**Hand-over: catering-yard smoker, after the customer visit**

The customer supplies pub gardens and outdoor caterers. They want an offset barbecue smoker: a wood fire at one end, meat in a long chamber beside it, on a cart. One cook runs it all day. Plan on 200 a year.

**Cooking**
- Smoke at 100 to 125 °C, even from end to end.
- At least 0.65 m² of main grate, 850 to 1,050 mm above the ground, for 40 kg of meat. At least 0.40 m² on a second level, for 15 kg.
- Burns 350 mm hardwood splits, up to 10 kg at once, fed without opening the cooking chamber.
- Air and smoke settings stay where the cook leaves them.
- A level place over the fire for a 120 mm pot of up to 5 kg.

**Handling**
- The chamber door lifts with 100 N or less and stays open unaided. Its handle is used bare-handed; gloves are accepted elsewhere.
- Handles and controls survive a 150 N pull.
- A work shelf in front takes 15 kg, and a person leaning on its corner with 500 N.
- Staff scrape out the grease weekly. Whatever lies above the chamber floor must come out by hand, no item over 15 kg.

**Moving and storing**
- One person moves it over concrete and gravel, pulling with up to 400 N.
- Closed up, it passes a 1,200 mm gate and a 2,200 mm roller door, and fits a 2,600 mm bay.
- No more than 450 kg empty, the limit of their tail lift.
- It stands outdoors all year.

**Must fit**
- Grease outlet: G3/4, for their hoses.
- Thermometers: 1/2 NPT, as they stock.

**Cost**
Factory cost of about €1,800, so that it can sell near €3,600. They will accept a plain finish, but want the work shelf to wipe clean and not rust.

The designer's answer:

The limits pull against each other. A steady fire wants heavy steel, but the tail lift stops at 450 kg. With 70 kg of food, 10 kg of wood and a 5 kg pot the cart carries up to 535 kg, or 5,250 N. The other hard cases are 500 N on the shelf's corner, 400 N on the pulling handle and 150 N on any control.

**Drums, and a low path for the smoke**

I make chamber and firebox as plain drums of the same 610 mm diameter, so one rolling setup serves both. That choice comes from the cost target, as does painted mild steel for the body; stainless goes mainly into the work shelf and the grips, while the grates are oiled mild steel. The chamber is 1,320 mm long and takes three grates of 420 x 590 mm, 0.74 m² together. The firebox adds 610 mm.

For the wall I compare 6 and 8 mm. At 6 mm the two drums weigh 2π x 302 x 6 x 1,912 mm³ x 7.85e-6 = 171 kg. At 8 mm they gain 57 kg, which takes a 405 kg smoker to 462 kg, over the limit. I take 6 mm.

The firebox axis sits 280 mm below the chamber's. One plate closes both drums where they meet, and the smoke passes through a throat in it of about 580 cm². The throat starts 40 mm above the chamber floor, so grease is dammed back from the fire. It ends below the grates, under a lip.

To spread the heat, one option is a solid plate nearly the length of the chamber, with the smoke returning above it. At 1,300 x 520 x 6 mm it weighs 32 kg and is longer than the 1,016 mm door opening, so nobody could lift it out to scrape below. I use two loose plates of 450 x 520 mm, about 11 and 9 kg with their handles. Their holes grow from 12 mm near the fire to 50 mm at the far end. The first plate takes the top 12 mm of the throat's height, which leaves about 520 cm² beneath it.

The stack is 127 x 3 mm tube with a bore of 115 cm². From air vents to stack top is 1.375 m; with smoke at 115 °C the draught is 1.375 x 0.295 kg/m³ x 9.81 = 4 Pa. A butterfly behind the end door uncovers about 228 cm² in 84 degrees, twice the stack's bore, so the open damper does not choke the fire. Disc springs under the heads of the pivot bolts of damper and stack cap supply the friction that holds a setting. They sit outside, away from the fire.

**One hand on a 56 kg door**

The door panel is the piece cut out of the rolled shell, so its curve matches. Strips 30 mm wide cover the 5 mm cut, lapping 15 mm on the shell and 10 mm on the panel. The door's weight presses them shut.

The panel alone is 27 kg, with its centre 0.29 m in front of the hinge: 77 Nm. Strips, handle and gauges add about 13 Nm. At a grip 0.60 m from the hinge that is 150 N, too much. Two half doors would need about 75 N each, but the post between them would block the one-piece upper shelf, 1,011 mm long, that slides out to the cook. So I put 23 kg behind the hinge, a 65 mm square tube with a 50 mm round bar inside. Its lever is 0.18 m, which takes off 40 Nm and leaves about 50 Nm, or 83 N at the grip. I estimate that the door balances at 55 degrees; past that it falls open on to stops at 70 degrees. Only 50 x sin 15° / sin 55° = 16 Nm hold it there, so 26 N at the grip, a knock or a gust, drops it on the cook's arms. The door must get a catch that locks by itself and that the cook can release by hand from the front. Where it grips, and how its release gets past the hot chamber, has still to be worked out.

The grip is a stainless wire coil on a stainless rod. The coil touches the rod only near its ends, so little heat reaches the hand.

Wood goes in through an end door; the top lid is screwed shut, because of the pot. The log grate is 420 mm long and 356 mm wide, and passes the end door when it burns out. A folded plate on the lid gives the pot its level place.

**Half a tonne on gravel**

Four pneumatic swivel casters would be the simple cart. They are rated at 135 kg each, and I estimate that the firebox end carries about 325 of the 490 kg loaded: 163 kg a caster. So that end gets two steel wheels of 510 mm on a fixed axle, and casters go only under the stack end, where they steer.

For the axle I assume that the two wheels carry everything, 2,600 N each. The wheel's centre is 74 mm outside the beam: 2,600 x 74 / 1,534 mm³ = 125 MPa in the 25 mm bar. The rim is 64 x 8 mm. Between six spokes, taken as a simple beam of 251 mm, it sees 240 MPa. Four spokes would give 340 MPa, against a yield of 355 in S355, so it is six.

The pulling bar is 12.7 mm rod, 540 mm wide. At 400 N in the middle, with ends free to turn, it sees 400 x 540 / 4 / 201 = 269 MPa. That rules out S235, so the bar is S355.

The shelf brackets are 8 mm S355. Their 26 mm arms see 500 x 301 / 901 = 167 MPa under the corner load.

**Making and joining**

At 200 a year I avoid dies and castings. Plates are laser cut, the cart's sheet is folded on a press brake, shells and rims are rolled, and tube and bar are sawn or bent. This asks for round corners, holes clear of folds and stock sections. Casters, ball valve, thermometers, couplings, expanded steel and fasteners are bought.

1. Rails, ledges and runners are welded into the chamber, then the ends, firebox and stack are added.
2. Each door is laid on its seat. Its hinge barrels are slid over the pins and welded where they lie, so the fit needs no jig. The pins of a pair face each other, which keeps the door captive.
3. Body and cart are painted apart. The body drops into the cart's curved frames and is shimmed and bolted through crossed slots.
4. Shelf, damper, latch, cap, grips, valve and gauges go on. The log grate goes in and the lid is screwed shut over it; the chamber's plates and grates go in last.

**Against the brief**

- Smoke temperature and evenness: to be tested.
- Grates: met, 0.74 m² at 951 mm and 0.46 m² above. With 40 kg shared by three grates, a side rod sees 67 N x 590 / 8 / 170 = 29 MPa. The upper shelf's long rods see about 24 MPa under 15 kg.
- Wood: met for 350 mm splits on the 420 mm grate, and for 10 kg, about 14 litres of wood on 0.15 m²; the log grate's life in the fire is to be tested.
- Settings that stay: to be tested.
- Pot: met, 346 x 136 mm flat. On a lid that swings open, a forgotten pot slides off boiling behind the firebox, on whoever stands there, so four M6 screws through the strips hold the lid shut; that gives up feeding and grilling from above. It is opened only for oiling and repairs, with the fire out and the pot off.
- Door force: 83 N by estimate, 91 N if pulled straight up; to be tested.
- Door staying open: missed, as 26 N at the grip drops it.
- Bare-handed door grip, and 150 N on every control: to be tested. The damper's handle fails by sum: 150 x 104 / 98 = 159 MPa at its root, where 304 yields at some 127 MPa once it is 200 °C hot. It must become thicker or shorter.
- Shelf: met for strength. A lean tips with under 200 Nm against more than 1,000 Nm from the smoker's weight. Met for wiping and rust: its top is one sheet of stainless 304 without holes.
- Cleaning: missed. The loose items come out, the heaviest about 11 kg, but the welded rails, ledges and lip stay, along the walls, and so do the two runners, which cross the chamber. The brief wants these out too: the customer must say whether scraping them in place will do. If not, seats have to be worked out that hold them loose under the loaded grates.
- Pulling: the bar takes 400 N; the force needed on gravel is to be tested.
- Size: met, 2,285 x 1,080 x 1,914 mm closed. The counterweight makes it about 1,110 mm wide while the door swings.
- Mass: met, 405 kg.
- Outdoor life: to be tested. The outside is painted, the inside needs oil.
- 1/2 NPT: met, in the door's two couplings.
- G3/4: the ball valve's outlet is female. The customer must say whether the hoses have a male end; if not, it needs a double nipple.
- Cost: not costed; parts and hours have to be added up against the €1,800 before release.

With chocks alone, one missed chock and it runs off a slope or the tail lift, so the casters have foot brakes. Whether these hold with 165 of the 490 kg on them, and less when they stand uphill, has to be tested; on a slope it is chocked as well.

Some weak spots remain. The end door has no gasket and leaks a little air; if the shut damper then can't hold the smoke down to 100 °C, the door needs one. Latch knob, damper handle and the inner pull handles need gloves. The loop behind the front apron takes a chain or a 400 N steadying strap; for road transport, straps go over the body. Side loads on the wheels, as against a kerb, bend the spokes, which lie in one plane; this has still to be worked out, then tested.

Holding up the release of the model below, which has none of these:
- the door catch;
- a damper handle that takes 150 N hot;
- chamber rails, ledges, lip and runners that come out, unless the customer accepts scraping the welded ones in place.

design.py (build123d, millimetres) builds the pieces and their assembly, and ends with product, the parts list, where each made piece names the folder of its shop programs. Its other words: bodies: what moves as one, the first standing still; joins: how the copies of a body hold; joints: a tree, each at 0 in the pose drawn; after: joints that move first; stops: copies that meet at the end of a range; rolls: how it runs on the floor; order: each copy with the way it comes from, and how far; show: about six seconds of the product at work; along: threaded on before the wire is fixed; carries: the load of its use; yearly: how many are made in a year; spec: the ratings, loads, sizes and flows of such a product. Part 1 of 2:

FILE: design.py
"""Cart-mounted offset barbecue smoker. x = 0 is the chamber's fire end; angles on a shell count from the front, up over the top."""
from math import acos, asin, atan, cos, degrees, hypot, radians, sin, sqrt, tan

from build123d import *


# Stock
HEAVY, PLATE, SHEET, BEND_R = 8, 6, 3, 4  # steel
BRIGHT, BRIGHT_BEND_R = 2, 2.5  # stainless steel
ROD, BAR, ROD_BEND_R = 12, 12.7, 18
BOLT_HOLE, PIVOT_HOLE, SCREW_HOLE, SIGN_HOLE = 11, 10.5, 6.6, 3.6
ROD_TAP, ROD_TAP_DEPTH, ROD_CORE, ROD_CORE_DEPTH = 8, 18, 6.8, 23  # M8 in the rods' ends
SIGN_TAP, SIGN_CORE, DECK_TAP, DECK_CORE = 3, 2.5, 6, 5  # M3 for the signs, M6 for the deck and the lid

# Chamber and firebox
R = 305
BORE_R = R - PLATE
CHAMBER_L, CHAMBER_Z, FIREBOX_L, FIREBOX_Z = 1320, 930, 610, 650
CHAMBER_SHELL_L, FIREBOX_SHELL_L = CHAMBER_L - 2 * PLATE, FIREBOX_L - PLATE
DOOR_X, LID_X = -CHAMBER_L / 2, FIREBOX_SHELL_L / 2
THROAT_R, THROAT_TOP, DAM_TOP, WAIST_R = 285, 813, 671, 20  # throat over a 40 mm grease dam
LIP_W, LIP_D = 548, 60  # turns the smoke under the heat plate
DRAIN_X, DRAIN_BORE, NIPPLE_D, NIPPLE_L, NIPPLE_NECK, NIPPLE_CHAMFER = -1274, 20, 28, 112, 19, 1.2  # nipple behind the cart's end
G34, PIPE_PITCH, G34_L, G34_IN = 26.441, 1.814, 14, 12  # G3/4 pipe thread, ISO 228, sealed with PTFE tape

# Main door and firebox lid
DOOR_L, LID_L, GAP, SILL = 1016, 436, 2, 2.5
HEAD = 112  # angle of the openings' rear edge
SEAM = (SILL + HEAD) / 2 + 90  # angle of the shells' welded seams, clear of the cart's saddles
KERF = 5  # each panel is cut out of its rolled shell, so that both have one curve; the strips cover the cut
KERF_A = degrees(KERF / (R - PLATE / 2))
STRIP_W, STRIP_CORNER = 30, 10
STRIP_A = degrees(STRIP_W / 2 / R)
LID_SCREW_X = 110  # the lid is screwed shut, beside its handle's brackets
DOOR_OPEN, LID_OPEN = 70, 112  # a little past centre, against the back stops
DOOR_STOP_ALONG, LID_STOP_DROP, LID_STOP_X, STOP_FLARE = (290, 320), (18, 8), 30, 40
ARM, ARM_WALL, ARM_CORNER, ARM_L, ARM_SLOPE, ARM_X = 32, 3, 4, 360, 33, 345
WEIGHT, WEIGHT_L = 65, 1016
WEIGHT_WALL, WEIGHT_CORNER, BALLAST_D, BALLAST_L = 4, 5, 50, 990  # a capped tube whose ballast balances the door at 55 degrees
WEIGHT_TUBE_L, BALLAST_OFF = WEIGHT_L - 2 * SHEET, (WEIGHT - BALLAST_D) / 2 - WEIGHT_WALL
WARMER_L, WARMER_W, WARMER_TOP = 360, 150, 350  # folded; its corner reliefs vent the hollow
NAME_L, NAME_FROM, NAME_TO, NAME_SCREWS = 130, 27, 42, 114
GAUGES = [(372, 22.5), (-372, 67.5)]  # along the door, angle
COUPLING_D, COUPLING_L, COUPLING_CHAMFER, STEM_HOLE = 28, 24, 1, 12  # half coupling, ASME B16.11
NPT, NPT_CORE, NPT_L = 21.3, 18.3, 17  # 1/2-14 NPT of gauges and couplings, drawn without its taper

# Pipe and rod hinges: the pins of a pair face each other, and the barrels are welded on over them while the door lies on its seat
BARREL_D, BARREL_WALL, BARREL_L, BARREL_FROM = 22, 4.7, 63, ROD_BEND_R + SHEET
THRUST_D, HINGE_END_PLAY = 20, (0, 1)  # a collar on each pin bears on its barrel's end; the upper one carries the end door
PIN_L, LID_LEG, DOOR_LEG = BARREL_FROM + BARREL_L + 1, 56, 78
HINGE_R, LEG_R = R + BARREL_D / 2, R + SHEET + ROD / 2  # the pin's leg lies flat on the rear strip
HINGE_BACK = sqrt(HINGE_R**2 - LEG_R**2)
HINGE_A = HEAD + degrees(atan(HINGE_BACK / LEG_R))
DOOR_HINGE_X, LID_HINGE_X = 240, 110  # hinges of door and lid, like the end door's

# Coil handles
GRIP_Y, GRIP_Z, NOSE_R, BRACKET_SLOPE, BRACKET_FOOT, GRIP_L = -396, 26, 27, 29, 33, 164
WIRE, COIL_R, COIL_STEP, COIL_PLAIN, COIL_STEPS = 3.5, 8.4, 0.6, 6, 18
COIL_HALF = [COIL_R] * COIL_PLAIN + [COIL_R + COIL_STEP * (i + 1) for i in range(COIL_STEPS)]
COIL_RADII = COIL_HALF + COIL_HALF[::-1]  # one radius a half turn
COIL_START = (COIL_R, 0, WIRE / 2 + 0.1)
COIL_LEAD = 2 * (GRIP_L - WIRE - 0.2) / sum(COIL_RADII)  # pitch over radius

# End door, damper and latch; knob and damper handle get hot and are worked with a glove
END_DOOR_W, END_DOOR_TOP, END_DOOR_CORNER = 396, 201, 40
END_HINGE_Y, END_PINS_Z, END_OPEN = 206, (797, 435), 184.3
JAMB_LAP = 12  # a frame behind the door closes its gap
PAD_L, PAD_W, PAD_T = DOOR_LEG - ROD_BEND_R, 10, (BARREL_D - ROD) / 2  # under the legs of the pins
PAD_A = HEAD - degrees(atan(PAD_W / 2 / (R + PAD_T)) + acos((R + SHEET) / hypot(R + PAD_T, PAD_W / 2)))  # on the main door, the pads lead the legs' load past the strip into the panel
VENT_DROP, VENT_R0, VENT_R1, VENT_A = 130, 50, 140, 44
DAMPER_R, DAMPER_HUB_R, DAMPER_A = 150, 58, 47  # butterfly behind the vents
STICK_D, STICK_L, STICK_R, STICK_CHAMFER = 10, 110, 132, 1
STICK_A = VENT_A - degrees(asin(STICK_D / 2 / STICK_R))
LATCH_Y, LATCH_Z, LATCH_L, LATCH_W, TONGUE_W, TONGUE_L = -150, 602, 56, 32, 24, 36
LATCH_PIN, LATCH_PIN_R, LATCH_LIFT = 6, 25, 25  # pin in an arc slot
KNOB_D, KNOB_L, KNOB_CHAMFER = 30, 30, 2
KEEPER_W, KEEPER_H, KEEPER_SLOT, KEEPER_LEAD = 15, 34, 7, 6

# Grates and heat plate
MESH, LOG_MESH = (62, 25, 3, 3), (80, 34, 6, 5)  # flattened expanded steel: long way, short way, strand, thickness
MESH_LAP = 1  # past the middle of the frame's rod
GRATE_SPAN, GRATE_W, LOG_SPAN = 590, 420, 356  # each grate passes its door; the log grate, the end door's jamb
RAIL, RAIL_TOP, CHAMBER_RAIL_L = 25, 6, 1280
RUNNER, RUNNER_L, RUNNER_X, RUNNER_Z = 40, 520, DOOR_L / 2 + SHEET, 132  # the webs guide the shelf, flush with the door's opening
HORN_H, HORN_W = 110, 25  # lengthen the runners' welds along the shell
UPPER_ROD, UPPER_BEND_R, UPPER_PLAY, UPPER_W, UPPER_OUT = 16, 24, 2.5, 460, 300
UPPER_L, UPPER_AXIS_Z = DOOR_L - 2 * UPPER_PLAY, RUNNER_Z + SHEET + UPPER_ROD / 2
HOOK_Y = sqrt((BORE_R - UPPER_ROD / 2) ** 2 - UPPER_AXIS_Z**2)  # at home the shelf's rear rod meets the shell
UPPER_Y = HOOK_Y - (UPPER_W - UPPER_ROD) / 2
HOOK_STEM, HOOK_TOE, HOOK_H, HOOK_PLAY, HOOK_CLEAR = 30, 22, 18, 2.5, 8  # the stems stay clear of the runners at the shelf's full side play
NOTCH, NOTCH_Y, BUFFER = 20, 210, 16  # the hooks lift out through notches in the runners
PULL_W, PULL_H = 170, 49
HEAT_L, HEAT_W, HEAT_Z, HEAT_PITCH, HEAT_ROWS = 450, 520, THROAT_TOP - 2 * PLATE, PULL_W / 2, 6  # two plates that slide on ledges, under the lip
FAR_HOLES, NEAR_HOLES = (50, 45, 40, 35, 30), (25, 20, 16, 12)
LEDGE_W, LEDGE_L, LEDGE_X = 30, 1100, -570

# Stack
STACK_D, STACK_X, STACK_TOP = 127, -1452, 1895
FLUE_Z = 1060
CAP_D = 133
CAP_EAR, CAP_PIVOT_R, CAP_PIVOT_A = 60, 86, 135  # behind the stack
RIB_W, RIB_H, RIB_TOE, RIB_A = 34, 60, 8, 16  # under the lug
CAP_ROD_TOP, CAP_ROD_BEND, CAP_ROD_BEND_R, CAP_ROD_L, CAP_ROD_SLOPE, COLLAR_D = 110, 80, 20, 445, 49, 32

# Steering bar and front shelf
BAR_W, BAR_L, BAR_BEND_R, STRUT_L, STRUT_SLOPE = 540, 250, 30, 130, 36
SHELF_L, SHELF_W, SHELF_H, SHELF_Y, SHELF_TOP, SHELF_NOTCH = 1210, 320, 32, -460, 841, 14
SHELF_SCREWS, SHELF_SCREW_DROP = (-132, 120), 18
STAY_FRONT, STAY_BOTTOM, STAY_FLANGE = -319, 748, 20
STAY_TIP, STAY_ARM, STAY_ROOT_R = -610, 26, 5  # an arm inside the shelf bears a lean of 500 N on its corner

# Cart
CART_X, CART_L, CART_Z, CART_HALF, LEG_W, LEG_L, LEAN = -646, 1100, 320, 248, 66, 416, 3.5
WINDOW_FROM, WINDOW_TO = 42, 206
CASTER_WINDOW, AXLE_WINDOW = (198, 25), (105, 50)  # half width, corner radius
CRADLE_BOLT_Y, CRADLE_BOLT_Z = 57, 552
CRADLE_W, CRADLE_FOOT_W, CRADLE_BOTTOM, CRADLE_SLOT = 350, 170, 530, 19  # its slots cross the frame's
SHIM_T, SHIMS = 2.5, 2  # the cradles drop in clear of the frames; washers, one more or less to suit, fill the gap
BOLT_X = CART_L / 2 - 26
APRON_L, APRON_H, APRON_BOLTS, APRON_LIP, APRON_KINK = CART_L - 18, 118, (28, 95), 30, 30
APRON_LIP_L = CART_L - 2 * LEG_W - 4
SIGN_L, SIGN_W, SIGN_CORNER, SIGN_DROP, SIGN_PITCH = 640, 56, 10, 63, 308
LOOP_W, LOOP_H = 60, 76
LOOP_KINK, LOOP_STAY = 35, 105  # behind the apron, the loop's ends run square on to the chamber
DECK_L, DECK_W, DECK_H, DECK_BOLT_Y = CART_L - 14, 486, 57, 220
DECK_SCREWS_Y = (-DECK_BOLT_Y, -80, 80, DECK_BOLT_Y)  # into the axle beam
OUTRIGGER_L, OUTRIGGER_W, OUTRIGGER_CORNER = 136, 750, 10
GUSSET_W, GUSSET_H, GUSSET_TOP, GUSSET_TOE = 118, 104, 26, 18
BEAM_W, BEAM_H, BEAM_CORNER, BEAM_L, BEAM_CAP = 60, 100, 9, 576, 12  # one cap takes the welded axle's moment
AXLE_X, AXLE_D, AXLE_L, AXLE_CHAMFER, AXLE_BORE, END_PLAY, AXLE_PIN, AXLE_PIN_L = -118, 25, 920, 1, 25.3, 0.8, 5, 40
WHEEL_R, RIM_W, HUB_D, HUB_WALL, HUB_L, SPOKES, SPOKE_L, SPOKE_PHASE = 255, 64, 38.1, 6.35, 138, 6, 227.8, 37
WASHER_D, WASHER_BORE, WASHER_T = 60, 26, 4
WHEEL_Y = BEAM_L / 2 + BEAM_CAP + WASHER_T + END_PLAY + HUB_L / 2
AXLE_PIN_Y = WHEEL_Y + HUB_L / 2 + END_PLAY + WASHER_T + AXLE_PIN / 2

# Bought units
CASTER_X, CASTER_Y, CASTER_H, CASTER_TRAIL = -1138, 314, CART_Z - HEAVY, 50
CASTER_HOLES, CASTER_T, RACE_H, FORK_W = (92, 67), 5, 14, 100
TYRE_D, TYRE_W, BEAD_D, CASTER_AXLE = 262, 88, 110, 16  # 4.10/3.50-4
VALVE_L, VALVE_AF, VALVE_BALL, VALVE_STEM, VALVE_H, VALVE_REACH = 62, 32, 28, 8, 48, 92
GAUGE_D, DIAL_D, DIAL_Z, GAUGE_H, GAUGE_THREAD = 83, 76, 30, 38, 13
GAUGE_STEM = 100  # 70 of it stand in the smoke
LOCK_WASHER = 2
DISC_D, DISC_BORE, DISC_T, DISC_FREE = 20, 10.2, 0.5, 1.15  # disc spring DIN 2093 C
DISCS, DISC_SQUEEZE, THIN_NUT = 3, 0.35, 5  # two locked nuts draw each pivot's head on to a stack outside, away from the fire: 220 N
DISC_H = DISC_FREE - DISC_SQUEEZE

BASE = (Align.CENTER, Align.CENTER, Align.MIN)
FOOT = (Align.CENTER, Align.MIN)
SIDES = (-1, 1)
CUT = Mode.SUBTRACT


def way(angle, length=1):
    return Vector(length * cos(radians(angle)), length * sin(radians(angle)))


def on_shell(angle, r=R, x=0):
    """A plane on a shell about the x axis: z points outward, y toward the rear."""
    out = Vector(0, *tuple(way(180 - angle))[:2])
    return Plane(out * r + (x, 0, 0), (1, 0, 0), out)


def half_chord(height):
    return sqrt(BORE_R**2 - height**2)


def curved(length, r, thick, start, end):
    """Plate rolled about the x axis."""
    with BuildPart() as plate:
        with BuildSketch(Plane.XY.rotated((-start, 0, 0))):
            with Locations((0, -r - thick / 2)):
                Rectangle(length, thick)
        revolve(axis=-Axis.X, revolution_arc=end - start)
    return plate.part


def folded(points, thick=SHEET, r=BEND_R):
    """Section of folded sheet; the points follow its outer face anticlockwise."""
    with BuildSketch() as section:
        with BuildLine():
            FilletPolyline(*points, radius=r + thick)
            offset(amount=thick, side=Side.LEFT)
        make_face()
    return section.sketch


def sawn(section, length, start=0, end=0):
    """A length of stock along x from 0, with its ends mitred."""
    with BuildPart() as bar:
        with BuildSketch(Plane.YZ.offset(-STACK_D)):
            add(section)
        extrude(amount=length + 2 * STACK_D)
        split(bisect_by=Plane((0, 0, 0), z_dir=(1, -tan(radians(start)), 0)))
        split(bisect_by=Plane((length, 0, 0), z_dir=(-1, tan(radians(end)), 0)))
    return bar.part


def ring(d, wall=None):
    with BuildSketch() as section:
        Circle(d / 2)
        if wall:
            Circle(d / 2 - wall, mode=CUT)
    return section.sketch


def angle_iron(leg):
    with BuildSketch() as section:
        Rectangle(leg, leg, align=Align.MIN)
        with Locations((SHEET, SHEET)):
            Rectangle(leg, leg, align=Align.MIN, mode=CUT)
    return section.sketch


def box_tube(w, h, wall, corner):
    with BuildSketch() as section:
        RectangleRounded(w, h, corner)
        RectangleRounded(w - 2 * wall, h - 2 * wall, corner - wall, mode=CUT)
    return section.sketch


def bow_tie(r, half_angle):
    with BuildSketch() as vanes:
        with PolarLocations(0, 2, 90):
            Polygon((0, 0), way(-half_angle, 2 * r), way(half_angle, 2 * r), align=None)
        Circle(r, mode=Mode.INTERSECT)
    return vanes.sketch


def bent_rod(points, r, d=ROD, tapped=False):
    with BuildPart() as rod:
        with BuildLine() as path:
            FilletPolyline(*points, radius=r)
        with BuildSketch(Plane(points[0], z_dir=Vector(points[1]) - Vector(points[0]))):
            Circle(d / 2)
        sweep(path=path.line)
        if tapped:
            with Locations(Plane(points[-1], z_dir=Vector(points[-1]) - Vector(points[-2]))):
                CounterBoreHole(ROD_CORE / 2, ROD_TAP / 2, ROD_TAP_DEPTH, ROD_CORE_DEPTH)
    return rod.part


# Chamber and firebox

def shell(length, opening):
    with BuildPart() as drum:
        add(curved(length, BORE_R, PLATE, 0, 360))
        add(curved(opening, BORE_R - 1, PLATE + 2, SILL, HEAD), mode=CUT)
    return drum.part


def make_chamber_shell():
    with BuildPart() as drum:
        add(shell(CHAMBER_SHELL_L, DOOR_L))
        with Locations(on_shell(270, x=DRAIN_X - DOOR_X)):
            Hole(DRAIN_BORE / 2, 2 * PLATE)
    return drum.part


LID_STRIPS = [on_shell(SILL).location, on_shell(HEAD).location * Rot(0, 0, 180)]  # turned so that the screws meet the shell
LID_HOLES = [place * Pos(s * LID_SCREW_X, -STRIP_W / 4, 0) for place in LID_STRIPS for s in SIDES]


def make_firebox_shell():
    with BuildPart() as drum:
        add(shell(FIREBOX_SHELL_L, LID_L))
        with Locations(*LID_HOLES):
            Hole(DECK_TAP / 2, 2 * PLATE)
    return drum.part


def make_stack_end():
    with BuildPart() as end:
        with BuildSketch():
            Circle(R)
            with Locations((0, FLUE_Z - CHAMBER_Z)):
                Circle(STACK_D / 2 - SHEET, mode=CUT)
        extrude(amount=PLATE)
    return end.part


def make_throat_plate():
    """Closes the chamber and the firebox between them."""
    drop = CHAMBER_Z - FIREBOX_Z
    centres, waists = [(0, 0), (0, -drop)], [(s * sqrt((R + WAIST_R) ** 2 - (drop / 2) ** 2), -drop / 2) for s in SIDES]
    with BuildSketch() as throat:
        with Locations((0, DAM_TOP - CHAMBER_Z)):
            Rectangle(2 * R, THROAT_TOP - DAM_TOP, align=FOOT)
        for centre in centres:
            with Locations(centre):
                Circle(THROAT_R, mode=Mode.INTERSECT)
    with BuildPart() as end:
        with BuildSketch():
            Polygon(centres[0], waists[0], centres[1], waists[1], align=None)
            with Locations(*waists):
                Circle(WAIST_R, mode=CUT)
            with Locations(*centres):
                Circle(R)
            add(throat.sketch, mode=CUT)
        extrude(amount=PLATE)
    return end.part


def make_throat_lip():
    with BuildPart() as lip:
        Box(LIP_D, LIP_W, PLATE, align=BASE)
    return lip.part


def end_door_outline(gap):
    with BuildSketch() as outline:
        with Locations((0, END_DOOR_TOP - gap)):
            Rectangle(END_DOOR_W - 2 * gap, 2 * R, align=(Align.CENTER, Align.MAX))
        chamfer(outline.vertices().group_by(Axis.Y)[-1], END_DOOR_CORNER - gap / 2)
    return outline.sketch


def make_firebox_end():
    with BuildPart() as end:
        with BuildSketch():
            Circle(R)
            add(end_door_outline(0), mode=CUT)
        extrude(amount=PLATE)
    return end.part


def make_door_jamb():
    with BuildPart() as jamb:
        with BuildSketch():
            Circle(BORE_R - 1)
            add(end_door_outline(-JAMB_LAP), mode=Mode.INTERSECT)
            add(end_door_outline(GAP + JAMB_LAP), mode=CUT)
        extrude(amount=SHEET)
    return jamb.part


def make_drain_nipple():
    with BuildPart() as nipple:
        Cylinder(G34 / 2, NIPPLE_NECK, align=BASE)
        with Locations((0, 0, NIPPLE_NECK)):
            Cylinder(NIPPLE_D / 2, NIPPLE_L - NIPPLE_NECK, align=BASE)
        chamfer(nipple.edges().sort_by(Axis.Z)[0], NIPPLE_CHAMFER)
        Hole(DRAIN_BORE / 2)
    return nipple.part


def make_cradle():
    bottom = CRADLE_BOTTOM - CHAMBER_Z
    side = [(CRADLE_FOOT_W / 2, bottom), (CRADLE_W / 2, -R), (CRADLE_W / 2, 0)]
    with BuildPart() as cradle:
        with BuildSketch():
            Polygon(*side, *[(-y, z) for y, z in side[::-1]], align=None)
            fillet(vertices().filter_by(lambda v: v.Y < 0), 10)
            Circle(R, mode=CUT)
            with Locations(*[(s * CRADLE_BOLT_Y, CRADLE_BOLT_Z - CHAMBER_Z) for s in SIDES]):
                SlotOverall(CRADLE_SLOT, BOLT_HOLE, rotation=90, mode=CUT)
        extrude(amount=PLATE)
    return cradle.part


def make_steering_bar():
    return bent_rod([(0, -BAR_W / 2), (-BAR_L, -BAR_W / 2), (-BAR_L, BAR_W / 2), (0, BAR_W / 2)], BAR_BEND_R, BAR)


def make_bar_strut():
    return sawn(ring(ROD), STRUT_L, STRUT_SLOPE, STRUT_SLOPE - 90)


# Doors

def panel(opening):
    return curved(opening - 2 * KERF, BORE_R, PLATE, SILL + KERF_A, HEAD - KERF_A)


NAME_PLACES = [((NAME_FROM + NAME_TO) / 2, s * NAME_SCREWS / 2) for s in SIDES]


def make_door_panel():
    with BuildPart() as door:
        add(panel(DOOR_L))
        with Locations(*[on_shell(a, x=x) for x, a in GAUGES]):
            Hole(STEM_HOLE / 2, 2 * PLATE)
        with Locations(*[on_shell(a, x=x) for a, x in NAME_PLACES]):
            Hole(SIGN_TAP / 2, 2 * PLATE)
    return door.part


def make_lid_panel():
    return panel(LID_L)


def make_side_strip():
    with BuildPart() as strip:
        add(curved(STRIP_W, R, SHEET, SILL - STRIP_A, HEAD + STRIP_A))
        fillet(strip.edges().filter_by(GeomType.LINE).group_by(Axis.X)[-1], STRIP_CORNER)
    return strip.part


def flat_strip(opening):
    with BuildPart() as strip:
        Box(opening - STRIP_W, STRIP_W, SHEET, align=BASE)
    return strip.part


def make_door_strip():
    return flat_strip(DOOR_L)


def make_lid_strip():
    with BuildPart() as strip:
        add(flat_strip(LID_L))
        with Locations(*[(s * LID_SCREW_X, -STRIP_W / 4) for s in SIDES]):
            Hole(SCREW_HOLE / 2)
    return strip.part


def make_hinge_barrel():
    return sawn(ring(BARREL_D, BARREL_WALL), BARREL_L)


def make_lid_hinge_pin():
    return bent_rod([(0, LID_LEG), (0, 0), (PIN_L, 0)], ROD_BEND_R)


def make_door_hinge_pin():
    return bent_rod([(0, DOOR_LEG), (0, 0), (PIN_L, 0)], ROD_BEND_R)


def make_hinge_collar():
    return washer(ROD + 0.3, THRUST_D, SHEET)


def make_hinge_pad():
    with BuildPart() as pad:
        Box(PAD_L, PAD_W, PAD_T, align=BASE)
    return pad.part

def back_stop(first, second, opened):
    """A strut on the shell whose top meets two points of a lid when that is open."""
    hinge = way(180 - HINGE_A, HINGE_R)
    near, far = [hinge + (p - hinge).rotate(Axis.Z, -opened) for p in (first, second)]
    along = (far - near).normalized()
    down = along.rotate(Axis.Z, -90) * R
    with BuildPart() as stop:
        with BuildSketch():
            Polygon(far, near, near + down - along * STOP_FLARE, far + down + along * STOP_FLARE, align=None)
            Circle(R, mode=CUT)
        extrude(amount=PLATE)
    return stop.part


def make_door_stop():  # under an arm, close to the weight
    return back_stop(*[Vector(0, R) + way(ARM_SLOPE, s) + way(ARM_SLOPE - 90, ARM / 2) for s in DOOR_STOP_ALONG], DOOR_OPEN)


def make_lid_stop():  # under the warming plate's rear wall, beside its fold
    return back_stop(*[Vector(WARMER_W / 2, WARMER_TOP - s) for s in LID_STOP_DROP], LID_OPEN)


def make_weight_arm():
    return sawn(box_tube(ARM, ARM, ARM_WALL, ARM_CORNER), ARM_L, ARM_SLOPE - 90)


def make_counterweight():
    return sawn(box_tube(WEIGHT, WEIGHT, WEIGHT_WALL, WEIGHT_CORNER), WEIGHT_TUBE_L)


def make_ballast():
    return sawn(ring(BALLAST_D), BALLAST_L)


def make_weight_cap():
    with BuildPart() as cap:
        with BuildSketch():
            RectangleRounded(WEIGHT, WEIGHT, WEIGHT_CORNER)
        extrude(amount=SHEET)
    return cap.part

def pan(length, width, height, thick, r):
    """Sheet with four flanges folded down from z = 0; the corners close below their reliefs."""
    bend = r + thick
    with BuildPart() as tray:
        for plane, across, along in ((Plane.YZ, width, length), (Plane.XZ, length, width)):
            with BuildSketch(plane):
                add(folded([(across / 2, -height), (across / 2, 0), (-across / 2, 0), (-across / 2, -height)], thick, r))
            extrude(amount=along / 2 - bend, both=True)
        with BuildSketch(Plane.XY.offset(-height)):
            with GridLocations(0, width - thick, 1, 2):
                Rectangle(length, thick)
            with GridLocations(length - thick, 0, 2, 1):
                Rectangle(thick, width - 2 * thick - 1)
        extrude(amount=height - bend - thick)
    return tray.part


WARMER_H = WARMER_TOP - sqrt(R**2 - (WARMER_W / 2 - SHEET) ** 2)


def make_warming_plate():
    with BuildPart() as warmer:
        add(pan(WARMER_L, WARMER_W, WARMER_H, SHEET, BEND_R))
        with Locations((0, 0, -WARMER_TOP)):
            Cylinder(R, 2 * WARMER_L, rotation=(0, 90, 0), mode=CUT)
    return warmer.part


def make_nameplate():
    with BuildPart() as plate:
        add(curved(NAME_L, R, BRIGHT, NAME_FROM, NAME_TO))
        with Locations(*[on_shell(a, x=x) for a, x in NAME_PLACES]):
            Hole(SIGN_HOLE / 2, PLATE)
    return plate.part


def make_handle_bracket():
    nose = Vector(GRIP_Y, GRIP_Z)
    shoulder = nose + way(90 + BRACKET_SLOPE, NOSE_R)
    with BuildPart() as bracket:
        with BuildSketch() as outline:
            Polygon((GRIP_Y, BRACKET_FOOT), (-R / 2, BRACKET_FOOT), shoulder + way(BRACKET_SLOPE, 200), shoulder, align=None)
            with Locations(nose):
                Circle(NOSE_R)
            fillet(outline.vertices().sort_by_distance(nose + (NOSE_R, 0))[0], NOSE_R)
            Circle(R, mode=CUT)
            with Locations(nose):
                Circle(ROD_TAP / 2 + 0.5, mode=CUT)
        extrude(amount=PLATE)
    return bracket.part


def make_handle_rod():
    with BuildPart() as rod:
        Cylinder(BAR / 2, GRIP_L, align=BASE)
        with Locations(Plane.XY.offset(GRIP_L), Plane.XY.rotated((180, 0, 0))):
            CounterBoreHole(ROD_CORE / 2, ROD_TAP / 2, ROD_TAP_DEPTH, ROD_CORE_DEPTH)
    return rod.part


def make_coil_grip():
    """Wound along z; each half turn starts where the one before ends."""
    with BuildPart() as coil:
        with BuildLine() as path:
            start = Vector(COIL_START)
            for i, r in enumerate(COIL_RADII):
                with BuildLine(mode=Mode.PRIVATE):
                    half = Helix(COIL_LEAD * r, COIL_LEAD * r / 2, r).rotate(Axis.Z, 180 * i)
                half = half.translate(start - half @ 0)
                add(half)
                start = half @ 1
        wire = path.wire()
        with BuildSketch(Plane(wire @ 0, z_dir=wire % 0)):
            Circle(WIRE / 2)
        sweep(path=wire, is_frenet=True)
    return coil.part


def make_end_door():
    play = degrees(0.5 / LATCH_PIN_R)
    with BuildSketch() as vents:
        add(bow_tie(VENT_R1, VENT_A))
        Circle(VENT_R0, mode=CUT)
        fillet(vents.vertices(), 3)
    with BuildPart() as door:
        with BuildSketch():
            Circle(R)
            add(end_door_outline(GAP), mode=Mode.INTERSECT)
            with Locations((0, -VENT_DROP)):
                add(vents.sketch, mode=CUT)
                Circle(PIVOT_HOLE / 2, mode=CUT)
            with Locations((LATCH_Y, LATCH_Z - FIREBOX_Z)):
                Circle(PIVOT_HOLE / 2, mode=CUT)
                SlotArc(Edge.make_circle(LATCH_PIN_R, start_angle=180 - LATCH_LIFT + play, end_angle=180), LATCH_PIN + 1, mode=CUT)
        extrude(amount=PLATE)
    return door.part


def make_damper():
    with BuildPart() as damper:
        with BuildSketch() as vanes:
            add(bow_tie(DAMPER_R, DAMPER_A))
            Circle(DAMPER_HUB_R)
            fillet(vanes.vertices().filter_by(lambda v: abs(v.Y) > 1), 5)
            Circle(PIVOT_HOLE / 2, mode=CUT)
            with Locations(way(90 + STICK_A, STICK_R)):
                Circle(STICK_D / 2 + 0.1, mode=CUT)
        extrude(amount=PLATE)
    return damper.part


def make_damper_handle():
    with BuildPart() as stick:
        Cylinder(STICK_D / 2, STICK_L, align=BASE)
        chamfer(stick.edges().filter_by(GeomType.CIRCLE), STICK_CHAMFER)
    return stick.part


def make_latch():
    with BuildPart() as latch:
        with BuildSketch():
            with Locations((-LATCH_L / 2, 0)):
                SlotCenterToCenter(LATCH_L, LATCH_W)
            with Locations((-LATCH_L, -TONGUE_L)):
                RectangleRounded(TONGUE_W, TONGUE_L, 4, align=FOOT)
            Circle(PIVOT_HOLE / 2, mode=CUT)
            with Locations((-LATCH_PIN_R, 0)):
                Circle(LATCH_PIN / 2 + 0.1, mode=CUT)
        extrude(amount=PLATE)
    return latch.part


def make_latch_knob():
    with BuildPart() as knob:
        Cylinder(KNOB_D / 2, KNOB_L, align=BASE)
        chamfer(knob.edges().sort_by(Axis.Z)[-1], KNOB_CHAMFER)
    return knob.part


def make_latch_keeper():
    """A hook with a lead-in that draws the door to within a millimetre of its jamb."""
    top = KEEPER_H / 2
    with BuildPart() as keeper:
        with BuildSketch():
            Polygon((0, -top), (KEEPER_W, -top), (KEEPER_W, top), (KEEPER_SLOT + KEEPER_LEAD / 3, top), (KEEPER_SLOT, top - KEEPER_LEAD), (KEEPER_SLOT, 0), (0, 0), align=None)
            fillet(vertices().group_by(Axis.X)[-1], 3)
        extrude(amount=PLATE)
    return keeper.part


# Grates

def rod_frame(length, width, d=ROD, r=ROD_BEND_R):
    """A rod bent to a closed frame and butt welded, about its middle plane."""
    with BuildPart() as frame:
        with BuildLine() as path:
            FilletPolyline(*[(u * (length - d) / 2, v * (width - d) / 2) for u, v in ((1, 1), (-1, 1), (-1, -1), (1, -1))], radius=r, close=True)
        with BuildSketch(Plane((0, (width - d) / 2, 0), z_dir=(1, 0, 0))):
            Circle(d / 2)
        sweep(path=path.line)
    return frame.part


def expanded(length, width, d, long_way, short_way, strand, thick):
    """Flattened expanded steel, sheared to lie on a frame of rod d; the diamonds' long way lies along x."""
    length, width = (size - d + 2 * MESH_LAP for size in (length, width))
    clear = 1 - strand * hypot(long_way, short_way) / (long_way * short_way)
    with BuildPart() as mesh:
        with BuildSketch():
            RectangleRounded(length, width, ROD_BEND_R)
            for more in (1, 2):
                with GridLocations(long_way, short_way, int(length / long_way) + more, int(width / short_way) + more):
                    Polygon(*[way(90 * i, clear * size / 2) for i, size in enumerate((long_way, short_way) * 2)], mode=CUT)
        extrude(amount=thick)
    return mesh.part


def make_grate_frame():
    return rod_frame(GRATE_W, GRATE_SPAN)


def make_grate_mesh():
    return expanded(GRATE_W, GRATE_SPAN, ROD, *MESH)


def make_log_grate():
    return rod_frame(LOG_SPAN, GRATE_W)


def make_log_mesh():
    return expanded(LOG_SPAN, GRATE_W, ROD, *LOG_MESH)


def make_upper_shelf():
    return rod_frame(UPPER_W, UPPER_L, UPPER_ROD, UPPER_BEND_R)


def make_shelf_mesh():
    return expanded(UPPER_W, UPPER_L, UPPER_ROD, *MESH)


def make_pull_handle():
    return bent_rod([(0, -PULL_W / 2), (-PULL_H, -PULL_W / 2), (-PULL_H, PULL_W / 2), (0, PULL_W / 2)], ROD_BEND_R)


def make_shelf_hook():
    """Reaches under a runner, so that the shelf carries when drawn out."""
    with BuildPart() as hook:
        with BuildSketch():
            Rectangle(HOOK_STEM + HOOK_TOE, HOOK_H, align=(Align.MIN, Align.MAX))
            with Locations((HOOK_STEM, 0)):
                Rectangle(HOOK_TOE, SHEET + HOOK_PLAY, align=(Align.MIN, Align.MAX), mode=CUT)
        extrude(amount=PLATE)
    return hook.part


def make_shelf_stop():
    """One on each runner ends the shelf's travel; one at its front end keeps out a shelf that is the wrong way round."""
    with BuildPart() as stop:
        Box(BUFFER, BUFFER, PLATE, align=BASE)
    return stop.part


def baffle(holes):
    with BuildPart() as plate:
        with BuildSketch():
            RectangleRounded(HEAT_L, HEAT_W, 10)
            for i, d in enumerate(holes):
                with Locations(((i - 2) * HEAT_PITCH, 0)):
                    with GridLocations(0, HEAT_PITCH, 1, HEAT_ROWS):
                        Circle(d / 2, mode=CUT)
        extrude(amount=PLATE)
    return plate.part


def make_heat_plate():
    return baffle(FAR_HOLES)


def make_fire_plate():
    return baffle(NEAR_HOLES)


def make_plate_ledge():
    with BuildPart() as ledge:
        Box(LEDGE_L, LEDGE_W, PLATE, align=BASE)
    return ledge.part


def make_chamber_rail():
    return sawn(angle_iron(RAIL), CHAMBER_RAIL_L)


def runner_web():
    with BuildSketch() as web:
        Rectangle(2 * R, HORN_H, align=FOOT)
        with Locations((0, -RUNNER_Z)):
            Circle(BORE_R - HORN_W, mode=CUT)
        Rectangle(2 * R, RUNNER, align=FOOT)
        Rectangle(2 * R, BEND_R + SHEET, align=FOOT, mode=CUT)
        with Locations((0, -RUNNER_Z)):
            Circle(BORE_R, mode=Mode.INTERSECT)
    return web.sketch


def make_shelf_runner():
    """The web's ends fit the shell; the flange stops short of the door."""
    with BuildPart() as runner:
        extrude(runner_web(), SHEET)
        with BuildSketch(Plane.YZ):
            add(folded([(0, RUNNER), (0, 0), (BEND_R + 2 * SHEET, 0)]))
        extrude(amount=RUNNER_L / 2, both=True)
        with Locations(*[(s * NOTCH_Y, 0, RUNNER) for s in SIDES]):
            Box(NOTCH, 2 * SHEET, 2 * NOTCH, mode=CUT)
    return runner.part


# Stack

def make_stack():
    return sawn(ring(STACK_D, SHEET), STACK_TOP - FLUE_Z, 45)


def make_stack_elbow():
    return sawn(ring(STACK_D, SHEET), -CHAMBER_L - STACK_X, 45)


def cap_ear():
    with BuildSketch() as ear:
        SlotCenterPoint((CAP_PIVOT_R / 2, 0), (CAP_PIVOT_R, 0), CAP_EAR)
        with Locations((CAP_PIVOT_R, 0)):
            Circle(PIVOT_HOLE / 2, mode=CUT)
    return ear.sketch


def make_cap_lug():
    with BuildPart() as lug:
        with BuildSketch():
            add(cap_ear())
            Circle(STACK_D / 2, mode=CUT)
        extrude(amount=PLATE)
    return lug.part


def make_cap_rib():
    with BuildPart() as rib:
        with BuildSketch():
            Polygon((0, 0), (0, -RIB_H), (RIB_TOE, -RIB_H), (RIB_W, -RIB_TOE), (RIB_W, 0), align=None)
        extrude(amount=SHEET)
    return rib.part


def make_stack_cap():
    with BuildPart() as cap:
        with BuildSketch():
            add(cap_ear())
            Circle(CAP_D / 2)
        extrude(amount=PLATE)
    return cap.part


def make_cap_rod():
    return bent_rod([(-CAP_ROD_TOP, 0), (0, 0), way(CAP_ROD_SLOPE, CAP_ROD_L)], CAP_ROD_BEND_R, BAR, tapped=True)


def make_grip_collar():
    with BuildPart() as collar:
        Cylinder(COLLAR_D / 2, SHEET, align=BASE)
        Hole(BAR / 2 + 0.15)
    return collar.part


# Front shelf

def make_front_shelf():
    with BuildPart() as shelf:
        add(pan(SHELF_L, SHELF_W, SHELF_H, BRIGHT, BRIGHT_BEND_R))
        with Locations(*[(s * SHELF_L / 2, SHELF_W / 2, 0) for s in SIDES]):  # the brackets pass here
            Box(2 * SHELF_NOTCH, 2 * (BRIGHT + BRIGHT_BEND_R), 2 * SHELF_H, mode=CUT)
        with BuildSketch(Plane.YZ):
            with Locations(*[(y, -SHELF_SCREW_DROP) for y in SHELF_SCREWS]):
                Circle(SCREW_HOLE / 2)
        extrude(amount=SHELF_L, both=True, mode=CUT)
    return shelf.part


STAY_ARM_TOP = SHELF_TOP - CHAMBER_Z - BRIGHT - BRIGHT_BEND_R
STAY_FLANGE_H = STAY_ARM_TOP - STAY_ARM - STAY_ROOT_R - (STAY_BOTTOM - CHAMBER_Z)


def make_shelf_bracket():
    bottom, under = STAY_BOTTOM - CHAMBER_Z, STAY_ARM_TOP - STAY_ARM
    with BuildPart() as bracket:
        with BuildSketch():
            Polygon((STAY_FRONT, bottom), (0, bottom), (0, STAY_ARM_TOP), (STAY_TIP, STAY_ARM_TOP), (STAY_TIP, under), (STAY_FRONT, under), align=None)
            fillet(vertices().sort_by_distance((STAY_FRONT, under))[0], STAY_ROOT_R)
            Circle(R, mode=CUT)
            with Locations(*[(SHELF_Y + y, SHELF_TOP - CHAMBER_Z - SHELF_SCREW_DROP) for y in SHELF_SCREWS]):
                Circle(SCREW_HOLE / 2, mode=CUT)
        extrude(amount=HEAVY)
    return bracket.part


def make_bracket_flange():
    with BuildPart() as flange:
        Box(STAY_FLANGE, SHEET, STAY_FLANGE_H, align=BASE)
    return flange.part


# Cart

LEG_UP, LEG_OUT = way(90 - LEAN), way(-LEAN)
LEG_ROOT = Vector(CART_HALF - BEND_R - SHEET, 0)  # where a leg's bend begins
LEG_LIFT = 1  # keeps the leaning leg's corner off its seat


def end_frame_web(half, corner):
    top = LEG_ROOT + LEG_UP * LEG_L
    window = [(half + (h - WINDOW_FROM) * tan(radians(LEAN)), h) for h in (WINDOW_FROM, WINDOW_TO)]
    with BuildSketch() as opening:
        Polygon(*window, *[(-y, h) for y, h in window[::-1]], align=None)
        fillet(opening.vertices(), corner)
    with BuildSketch() as web:
        Polygon(LEG_ROOT, top, (-top.X, top.Y), -LEG_ROOT, align=None)
        add(opening.sketch, mode=CUT)
        with Locations((0, CHAMBER_Z - CART_Z)):
            Circle(R, mode=CUT)
        with Locations(*[(s * CRADLE_BOLT_Y, CRADLE_BOLT_Z - CART_Z) for s in SIDES]):
            SlotOverall(CRADLE_SLOT, BOLT_HOLE, mode=CUT)
    return web.sketch


def end_frame(window):
    bend = BEND_R + SHEET
    with BuildPart() as frame:
        with BuildSketch(Plane(LEG_ROOT + LEG_UP * LEG_LIFT, LEG_OUT, -LEG_UP)):
            add(folded([(-1, 0), (bend, 0), (bend, LEG_W)]))
            Rectangle(bend, LEG_W, align=Align.MIN, mode=Mode.INTERSECT)
        extrude(amount=LEG_LIFT - LEG_L)
        with Locations(*[Plane(LEG_ROOT + LEG_UP * (LEG_L - drop) + LEG_OUT * bend + (0, 0, CART_L / 2 - BOLT_X), z_dir=LEG_OUT) for drop in APRON_BOLTS]):
            Hole(BOLT_HOLE / 2, PLATE)
        mirror(about=Plane.YZ)
        with BuildSketch():
            add(end_frame_web(*window))
        extrude(amount=SHEET)
    return frame.part


def make_caster_frame():
    return end_frame(CASTER_WINDOW)


def make_axle_frame():
    return end_frame(AXLE_WINDOW)


APRON_EDGE = Vector(-APRON_H, SHEET) + way(180 + APRON_KINK, APRON_LIP)  # the lip's outer edge, in section
APRON_FLAT = APRON_H - (BEND_R + SHEET) * tan(radians(APRON_KINK / 2))
SIGN_PLACES = [(i * SIGN_PITCH, -SIGN_DROP) for i in (-1, 0, 1)]


def apron_face():
    with BuildSketch() as face:
        with Locations((0, -APRON_FLAT)):
            Rectangle(APRON_L, APRON_FLAT, align=FOOT)
        fillet(face.vertices(), 5)
        with Locations(*[(s * BOLT_X, -drop) for s in SIDES for drop in APRON_BOLTS]):
            Circle(BOLT_HOLE / 2, mode=CUT)
    return face.sketch


def make_rear_apron():  # like the front one
    with BuildPart() as apron:
        with BuildSketch():
            add(apron_face())
        extrude(amount=SHEET)
        with BuildSketch(Plane.YZ):
            add(folded([(0, SHEET), (-APRON_H, SHEET), APRON_EDGE]))
        extrude(amount=APRON_LIP_L / 2, both=True)
    return apron.part


def make_front_apron():
    with BuildPart() as apron:
        add(make_rear_apron())
        with Locations(*SIGN_PLACES):
            Hole(SIGN_TAP / 2)
    return apron.part


def make_sign():
    with BuildPart() as sign:
        with BuildSketch():
            RectangleRounded(SIGN_L, SIGN_W, SIGN_CORNER)
            with GridLocations(SIGN_PITCH, 0, len(SIGN_PLACES), 1):
                Circle(SIGN_HOLE / 2, mode=CUT)
        extrude(amount=BRIGHT)
    return sign.part


LOOP_LEG = LOOP_H - (LOOP_W + ROD) / 2


def make_tie_down_loop():
    """Takes a chain or a steadying strap of 400 N. It hangs from y = 0; its ends are bent in to the chamber's shell."""
    r, stay = LOOP_W / 2, way(LOOP_KINK, LOOP_STAY)
    with BuildPart() as loop:
        with BuildLine():
            for x in (-r, r):
                FilletPolyline((x, stay.X, stay.Y), (x, 0, 0), (x, -LOOP_LEG, 0), radius=ROD_BEND_R)
            CenterArc((0, -LOOP_LEG), r, 180, 180)
        with BuildSketch(Plane((-r, stay.X, stay.Y), z_dir=(0, stay.X, stay.Y))):
            Circle(ROD / 2)
        sweep()
    return loop.part


DECK_HOLES = [*[((-BOLT_X, s * DECK_BOLT_Y), BOLT_HOLE) for s in SIDES], *[((BOLT_X, y), SCREW_HOLE) for y in DECK_SCREWS_Y]]


def make_deck():
    with BuildPart() as deck:
        with BuildSketch(Plane.YZ):
            add(folded([(-DECK_W / 2, DECK_H), (-DECK_W / 2, 0), (DECK_W / 2, 0), (DECK_W / 2, DECK_H)]))
        extrude(amount=DECK_L / 2, both=True)
        for centre, d in DECK_HOLES:
            with Locations(centre):
                Hole(d / 2)
    return deck.part


def make_outrigger():
    with BuildPart() as plate:
        with BuildSketch():
            RectangleRounded(OUTRIGGER_L, OUTRIGGER_W, OUTRIGGER_CORNER)
            with GridLocations(0, 2 * CASTER_Y, 1, 2):
                with GridLocations(*CASTER_HOLES, 2, 2):
                    Circle(BOLT_HOLE / 2, mode=CUT)
            with Locations(*[(CART_X - BOLT_X - CASTER_X, s * DECK_BOLT_Y) for s in SIDES]):
                Circle(BOLT_HOLE / 2, mode=CUT)
        extrude(amount=HEAVY)
    return plate.part

def make_gusset():
    top = GUSSET_H * tan(radians(LEAN))
    with BuildPart() as gusset:
        with BuildSketch():
            Polygon((0, 0), (GUSSET_W, 0), (GUSSET_W, GUSSET_TOE), (top + GUSSET_TOP, GUSSET_H), (top, GUSSET_H), align=None)
            fillet(vertices().filter_by(lambda v: v.Y > 0 and v.X > GUSSET_TOP), 10)
        extrude(amount=PLATE)
    return gusset.part


BEAM_THREADS = [(BEAM_L / 2 + y, AXLE_X - CART_X - BOLT_X, BEAM_H / 2) for y in DECK_SCREWS_Y]


def make_axle_beam():
    with BuildPart() as beam:
        add(sawn(box_tube(BEAM_W, BEAM_H, PLATE, BEAM_CORNER), BEAM_L))
        with Locations(*BEAM_THREADS):
            Hole(DECK_TAP / 2, 2 * PLATE)
    return beam.part


def make_beam_cap():
    with BuildPart() as cap:
        with BuildSketch():
            RectangleRounded(BEAM_W, BEAM_H, BEAM_CORNER)
            with Locations((0, WHEEL_R - CART_Z + BEAM_H / 2)):
                Circle(AXLE_BORE / 2, mode=CUT)
        extrude(amount=BEAM_CAP)
    return cap.part


def make_axle():
    with BuildPart() as axle:
        Cylinder(AXLE_D / 2, AXLE_L, rotation=(90, 0, 0))
        chamfer(axle.edges().filter_by(GeomType.CIRCLE), AXLE_CHAMFER)
        with GridLocations(0, 2 * AXLE_PIN_Y, 1, 2):
            Hole(AXLE_PIN / 2)
    return axle.part


def make_wheel_rim():
    return curved(RIM_W, WHEEL_R - HEAVY, HEAVY, 0, 360)


def make_wheel_hub():
    return sawn(ring(HUB_D, HUB_WALL), HUB_L)


def make_spoke():
    return sawn(ring(BAR), SPOKE_L)

# Bought parts

def button_screw(d, length):
    """ISO 7380."""
    head, high, key = {3: (5.7, 1.65, 2), 6: (10.5, 3.3, 4), 8: (14, 4.4, 5), 10: (17.5, 5.5, 6)}[d]
    with BuildPart() as screw:
        with BuildSketch(Plane.XZ):
            with BuildLine():
                Polyline((0.2 * head, high), (0, high), (0, -length), (d / 2, -length), (d / 2, 0), (head / 2, 0), (head / 2, 0.15 * high))
                RadiusArc((head / 2, 0.15 * high), (0.2 * head, high), -0.7 * head)
            make_face()
        revolve()
        with BuildSketch(Plane.XY.offset(high)):
            RegularPolygon(key / 2, 6, major_radius=False)
        extrude(amount=-0.55 * high, mode=CUT)
    return screw.part


def hex_nut(d, flats, high):
    with BuildPart() as nut:
        with BuildSketch():
            RegularPolygon(flats / 2, 6, major_radius=False)
            Circle(d / 2, mode=CUT)
        extrude(amount=high)
    return nut.part


def flange_nut(d):
    """DIN 6923, drawn without the teeth under its flange"""
    flats, flange, edge = {6: (10, 14.2, 1.1), 10: (15, 21.8, 1.5)}[d]
    with BuildPart() as nut:
        add(hex_nut(d, flats, d))
        add(washer(d, flange, edge))
    return nut.part


def washer(bore, d, thick):
    with BuildPart() as disc:
        Cylinder(d / 2, thick, align=BASE)
        Hole(bore / 2)
    return disc.part


def make_disc_spring():
    """As it sits, squeezed."""
    with BuildPart() as disc:
        with BuildSketch(Plane.XZ):
            Polygon((DISC_D / 2, 0), (DISC_D / 2, DISC_T), (DISC_BORE / 2, DISC_H), (DISC_BORE / 2, DISC_H - DISC_T), align=None)
        revolve()
    return disc.part


def make_latch_pin():
    with BuildPart() as dowel:
        Cylinder(LATCH_PIN / 2, 2 * PLATE, align=BASE)
        chamfer(dowel.edges().filter_by(GeomType.CIRCLE), 0.6)
    return dowel.part


def make_axle_pin():  # slotted spring pin ISO 8752
    with BuildPart() as pin:
        with Locations((0, 0, -AXLE_PIN_L / 2)):
            Cylinder(AXLE_PIN / 2, AXLE_PIN_L)
            chamfer(pin.edges().filter_by(GeomType.CIRCLE), 1, 0.5)
            Cylinder(AXLE_PIN / 2 - 1, AXLE_PIN_L, mode=CUT)
        with Locations((0, -AXLE_PIN / 2, -AXLE_PIN_L / 2)):
            Box(0.6, AXLE_PIN, AXLE_PIN_L, mode=CUT)
    return pin.part


FORK_TOP, CASTER_AXLE_Z = -CASTER_T - RACE_H, TYRE_D / 2 - CASTER_H


def make_caster_plate():
    with BuildPart() as plate:
        with BuildSketch():
            RectangleRounded(115, 100, 10)
            with GridLocations(*CASTER_HOLES, 2, 2):
                Circle(BOLT_HOLE / 2, mode=CUT)
        extrude(amount=-CASTER_T)
        for r, z, high in ((38, FORK_TOP + 0.1, RACE_H), (8, FORK_TOP - CASTER_T - 1, RACE_H), (16, FORK_TOP - CASTER_T - 5.1, 5)):  # race, king pin, its head
            with Locations((0, 0, z)):
                Cylinder(r, high, align=BASE)
    return plate.part


def make_caster_fork():
    half = FORK_W / 2 + CASTER_T
    with BuildPart() as fork:
        with BuildSketch(Plane.YZ):
            add(folded([(half, -CASTER_H), (half, FORK_TOP), (-half, FORK_TOP), (-half, -CASTER_H)], CASTER_T, 8))
        extrude(amount=TYRE_D, both=True)
        with BuildSketch(Plane.XZ):
            Polygon((-34, 0), (-34, -55), (CASTER_TRAIL - 18, CASTER_AXLE_Z - 30), (CASTER_TRAIL + 24, CASTER_AXLE_Z - 22), (14, -45), (40, -25), (40, 0), align=None)
            fillet(vertices().filter_by(lambda v: v.Y < -30), 15)
        extrude(amount=half, both=True, mode=Mode.INTERSECT)
        Hole(8.1)
        with BuildSketch(Plane.XZ):  # axle bolt
            with Locations((CASTER_TRAIL, CASTER_AXLE_Z)):
                Circle(CASTER_AXLE / 2)
        extrude(amount=half, both=True)
        for side in SIDES:
            with BuildSketch(Plane((CASTER_TRAIL, side * half, CASTER_AXLE_Z), (1, 0, 0), (0, side, 0))):
                RegularPolygon(11, 6, major_radius=False)
            extrude(amount=9)
        with BuildSketch(Plane.XZ):  # foot brake, drawn released; trodden down, its shoe grips the tyre
            Polygon((30, FORK_TOP - CASTER_T), (70, FORK_TOP - CASTER_T), (85, -31), (90, -50), (105, -54), (110, -42), (140, -56), (140, -51), (70, FORK_TOP), (30, FORK_TOP), align=None)
        extrude(amount=20, both=True)
    return fork.part


def make_caster_rim():
    with BuildPart() as rim:
        Cylinder(BEAD_D / 2, 66)
        with Locations((0, 0, 33), (0, 0, -33)):
            Cylinder(BEAD_D / 2 - 4, 58, mode=CUT)
        Cylinder(20, FORK_W - 0.4)
        with PolarLocations(38, 4, 45):
            Cylinder(6, 24)
        Hole(CASTER_AXLE / 2 + 0.1)
    return rim.part


def make_caster_tyre():
    with BuildPart() as tyre:
        with BuildSketch(Plane.XZ):
            with Locations(((TYRE_D + BEAD_D) / 4, 0)):
                RectangleRounded((TYRE_D - BEAD_D) / 2, TYRE_W, 24)
            with Locations(*[(TYRE_D / 2, z) for z in (-16, 0, 16)]):
                Rectangle(8, 4, mode=CUT)
        revolve()
        with Locations((0, 0, TYRE_W / 2), (0, 0, -TYRE_W / 2)):  # shoulder tread
            with PolarLocations(TYRE_D / 2, 48):
                Box(26, 6, 26, mode=CUT)
    return tyre.part


def make_valve_body():
    with BuildPart() as body:
        Cylinder(VALVE_BALL / 2 + 2.5, VALVE_L - 2 * G34_L - 1, rotation=(0, 90, 0))
        for side in SIDES:
            with BuildSketch(Plane.YZ.offset(side * VALVE_L / 2)):
                RegularPolygon(VALVE_AF / 2, 6, major_radius=False)
            extrude(amount=-side * (G34_L + 1))
        Cylinder(VALVE_STEM / 2 + 3.5, 32, align=BASE)
        Cylinder(DRAIN_BORE / 2, VALVE_L, rotation=(0, 90, 0), mode=CUT)
        with GridLocations(VALVE_L - G34_L, 0, 2, 1):
            Cylinder(G34 / 2, G34_L, rotation=(0, 90, 0), mode=CUT)
        Sphere(VALVE_BALL / 2 + 0.15, mode=CUT)
        Cylinder(VALVE_STEM / 2 + 0.1, VALVE_H, align=BASE, mode=CUT)
    return body.part


def make_valve_lever():
    with BuildPart() as lever:
        Sphere(VALVE_BALL / 2)
        Cylinder(VALVE_STEM / 2, 40, align=BASE)
        Cylinder(DRAIN_BORE / 2, VALVE_L, rotation=(0, 90, 0), mode=CUT)
        with BuildSketch(Plane.XZ):
            Polygon((-8, 32.3), (12, 32.3), (26, VALVE_H - 5), (VALVE_REACH, VALVE_H - 5), (VALVE_REACH, VALVE_H), (27, VALVE_H), (11, 35.3), (-8, 35.3), align=None)
        extrude(amount=9, both=True)
        fillet(lever.edges().filter_by(Axis.Z).group_by(Axis.X)[-1], 7)
    return lever.part


def make_gauge_coupling():
    with BuildPart() as coupling:
        Cylinder(COUPLING_D / 2, COUPLING_L, align=BASE)
        chamfer(coupling.edges().sort_by(Axis.Z)[-1], COUPLING_CHAMFER)
        with Locations((0, 0, COUPLING_L)):
            CounterBoreHole(NPT_CORE / 2, NPT / 2, NPT_L)
    return coupling.part


def make_thermometer_case():
    with BuildPart() as case:
        with BuildSketch(Plane.XZ):
            Polygon((0, -GAUGE_STEM), (3.2, -GAUGE_STEM), (3.2, -GAUGE_THREAD), (NPT / 2, -GAUGE_THREAD), (NPT / 2, 0), (8, 0), (8, 20), (36, 20), (36, 28),
                    (GAUGE_D / 2, 28), (GAUGE_D / 2, GAUGE_H - 2), (DIAL_D / 2, GAUGE_H), (DIAL_D / 2, DIAL_Z), (0, DIAL_Z), align=None)
        revolve()
        with BuildSketch(Plane.XY.offset(2)):
            RegularPolygon(11, 6, major_radius=False)
        extrude(amount=9)
    return case.part


def make_thermometer_dial():
    with BuildPart() as dial:
        Cylinder(DIAL_D / 2, 1, align=BASE)
        with BuildSketch(Plane.XY.offset(1)):
            with PolarLocations(DIAL_D / 2 - 8, 28, -45, 280):
                Rectangle(8, 1)
        extrude(amount=-0.4, mode=CUT)
    return dial.part


def make_thermometer_pointer():
    with BuildPart() as pointer:
        Cylinder(3, 2, align=BASE)
        with BuildSketch(Plane.XY.offset(1)):
            Polygon((-10, -2), (30, -0.4), (30, 0.4), (-10, 2), align=None, rotation=225)
        extrude(amount=0.5)
    return pointer.part


def make_thermometer_glass():
    with BuildPart() as glass:
        Cylinder(DIAL_D / 2, 2, align=BASE)
    return glass.part


# Places

def at(origin, x_dir, z_dir):
    return Location(Plane(origin, x_dir, z_dir))


def across(x, y=0, z=0, facing=1):
    """A plate that stands across the smoker."""
    return at((x, y, z), (0, facing, 0), (facing, 0, 0))


def behind(place, grip):
    """A nut or washer on the far side of what a screw passes through."""
    return place * Pos(0, 0, -grip) * Rot(180, 0, 0)


def hinge_point(x, z):
    return on_shell(HINGE_A, HINGE_R).origin + (x, 0, z)


CHAMBER, FIREBOX = Pos(DOOR_X, 0, CHAMBER_Z), Pos(LID_X, 0, FIREBOX_Z)
DRUMS = [(DOOR_X, CHAMBER_Z, DOOR_L, DOOR_HINGE_X), (LID_X, FIREBOX_Z, LID_L, LID_HINGE_X)]
END_FOR_END = Rot(180 - SILL - HEAD, 0, 180)
LID_PINS = [at(hinge_point(x + s * (apart + BARREL_FROM + BARREL_L / 2), z), (-s, 0, 0), on_shell(HEAD).z_dir * s) for x, z, _, apart in DRUMS for s in SIDES]
END_HINGE = (FIREBOX_L + BARREL_D / 2, END_HINGE_Y)
END_PINS = [at((*END_HINGE, z), (0, 0, s), (s, 0, 0)) for z, s in zip(END_PINS_Z, SIDES)]
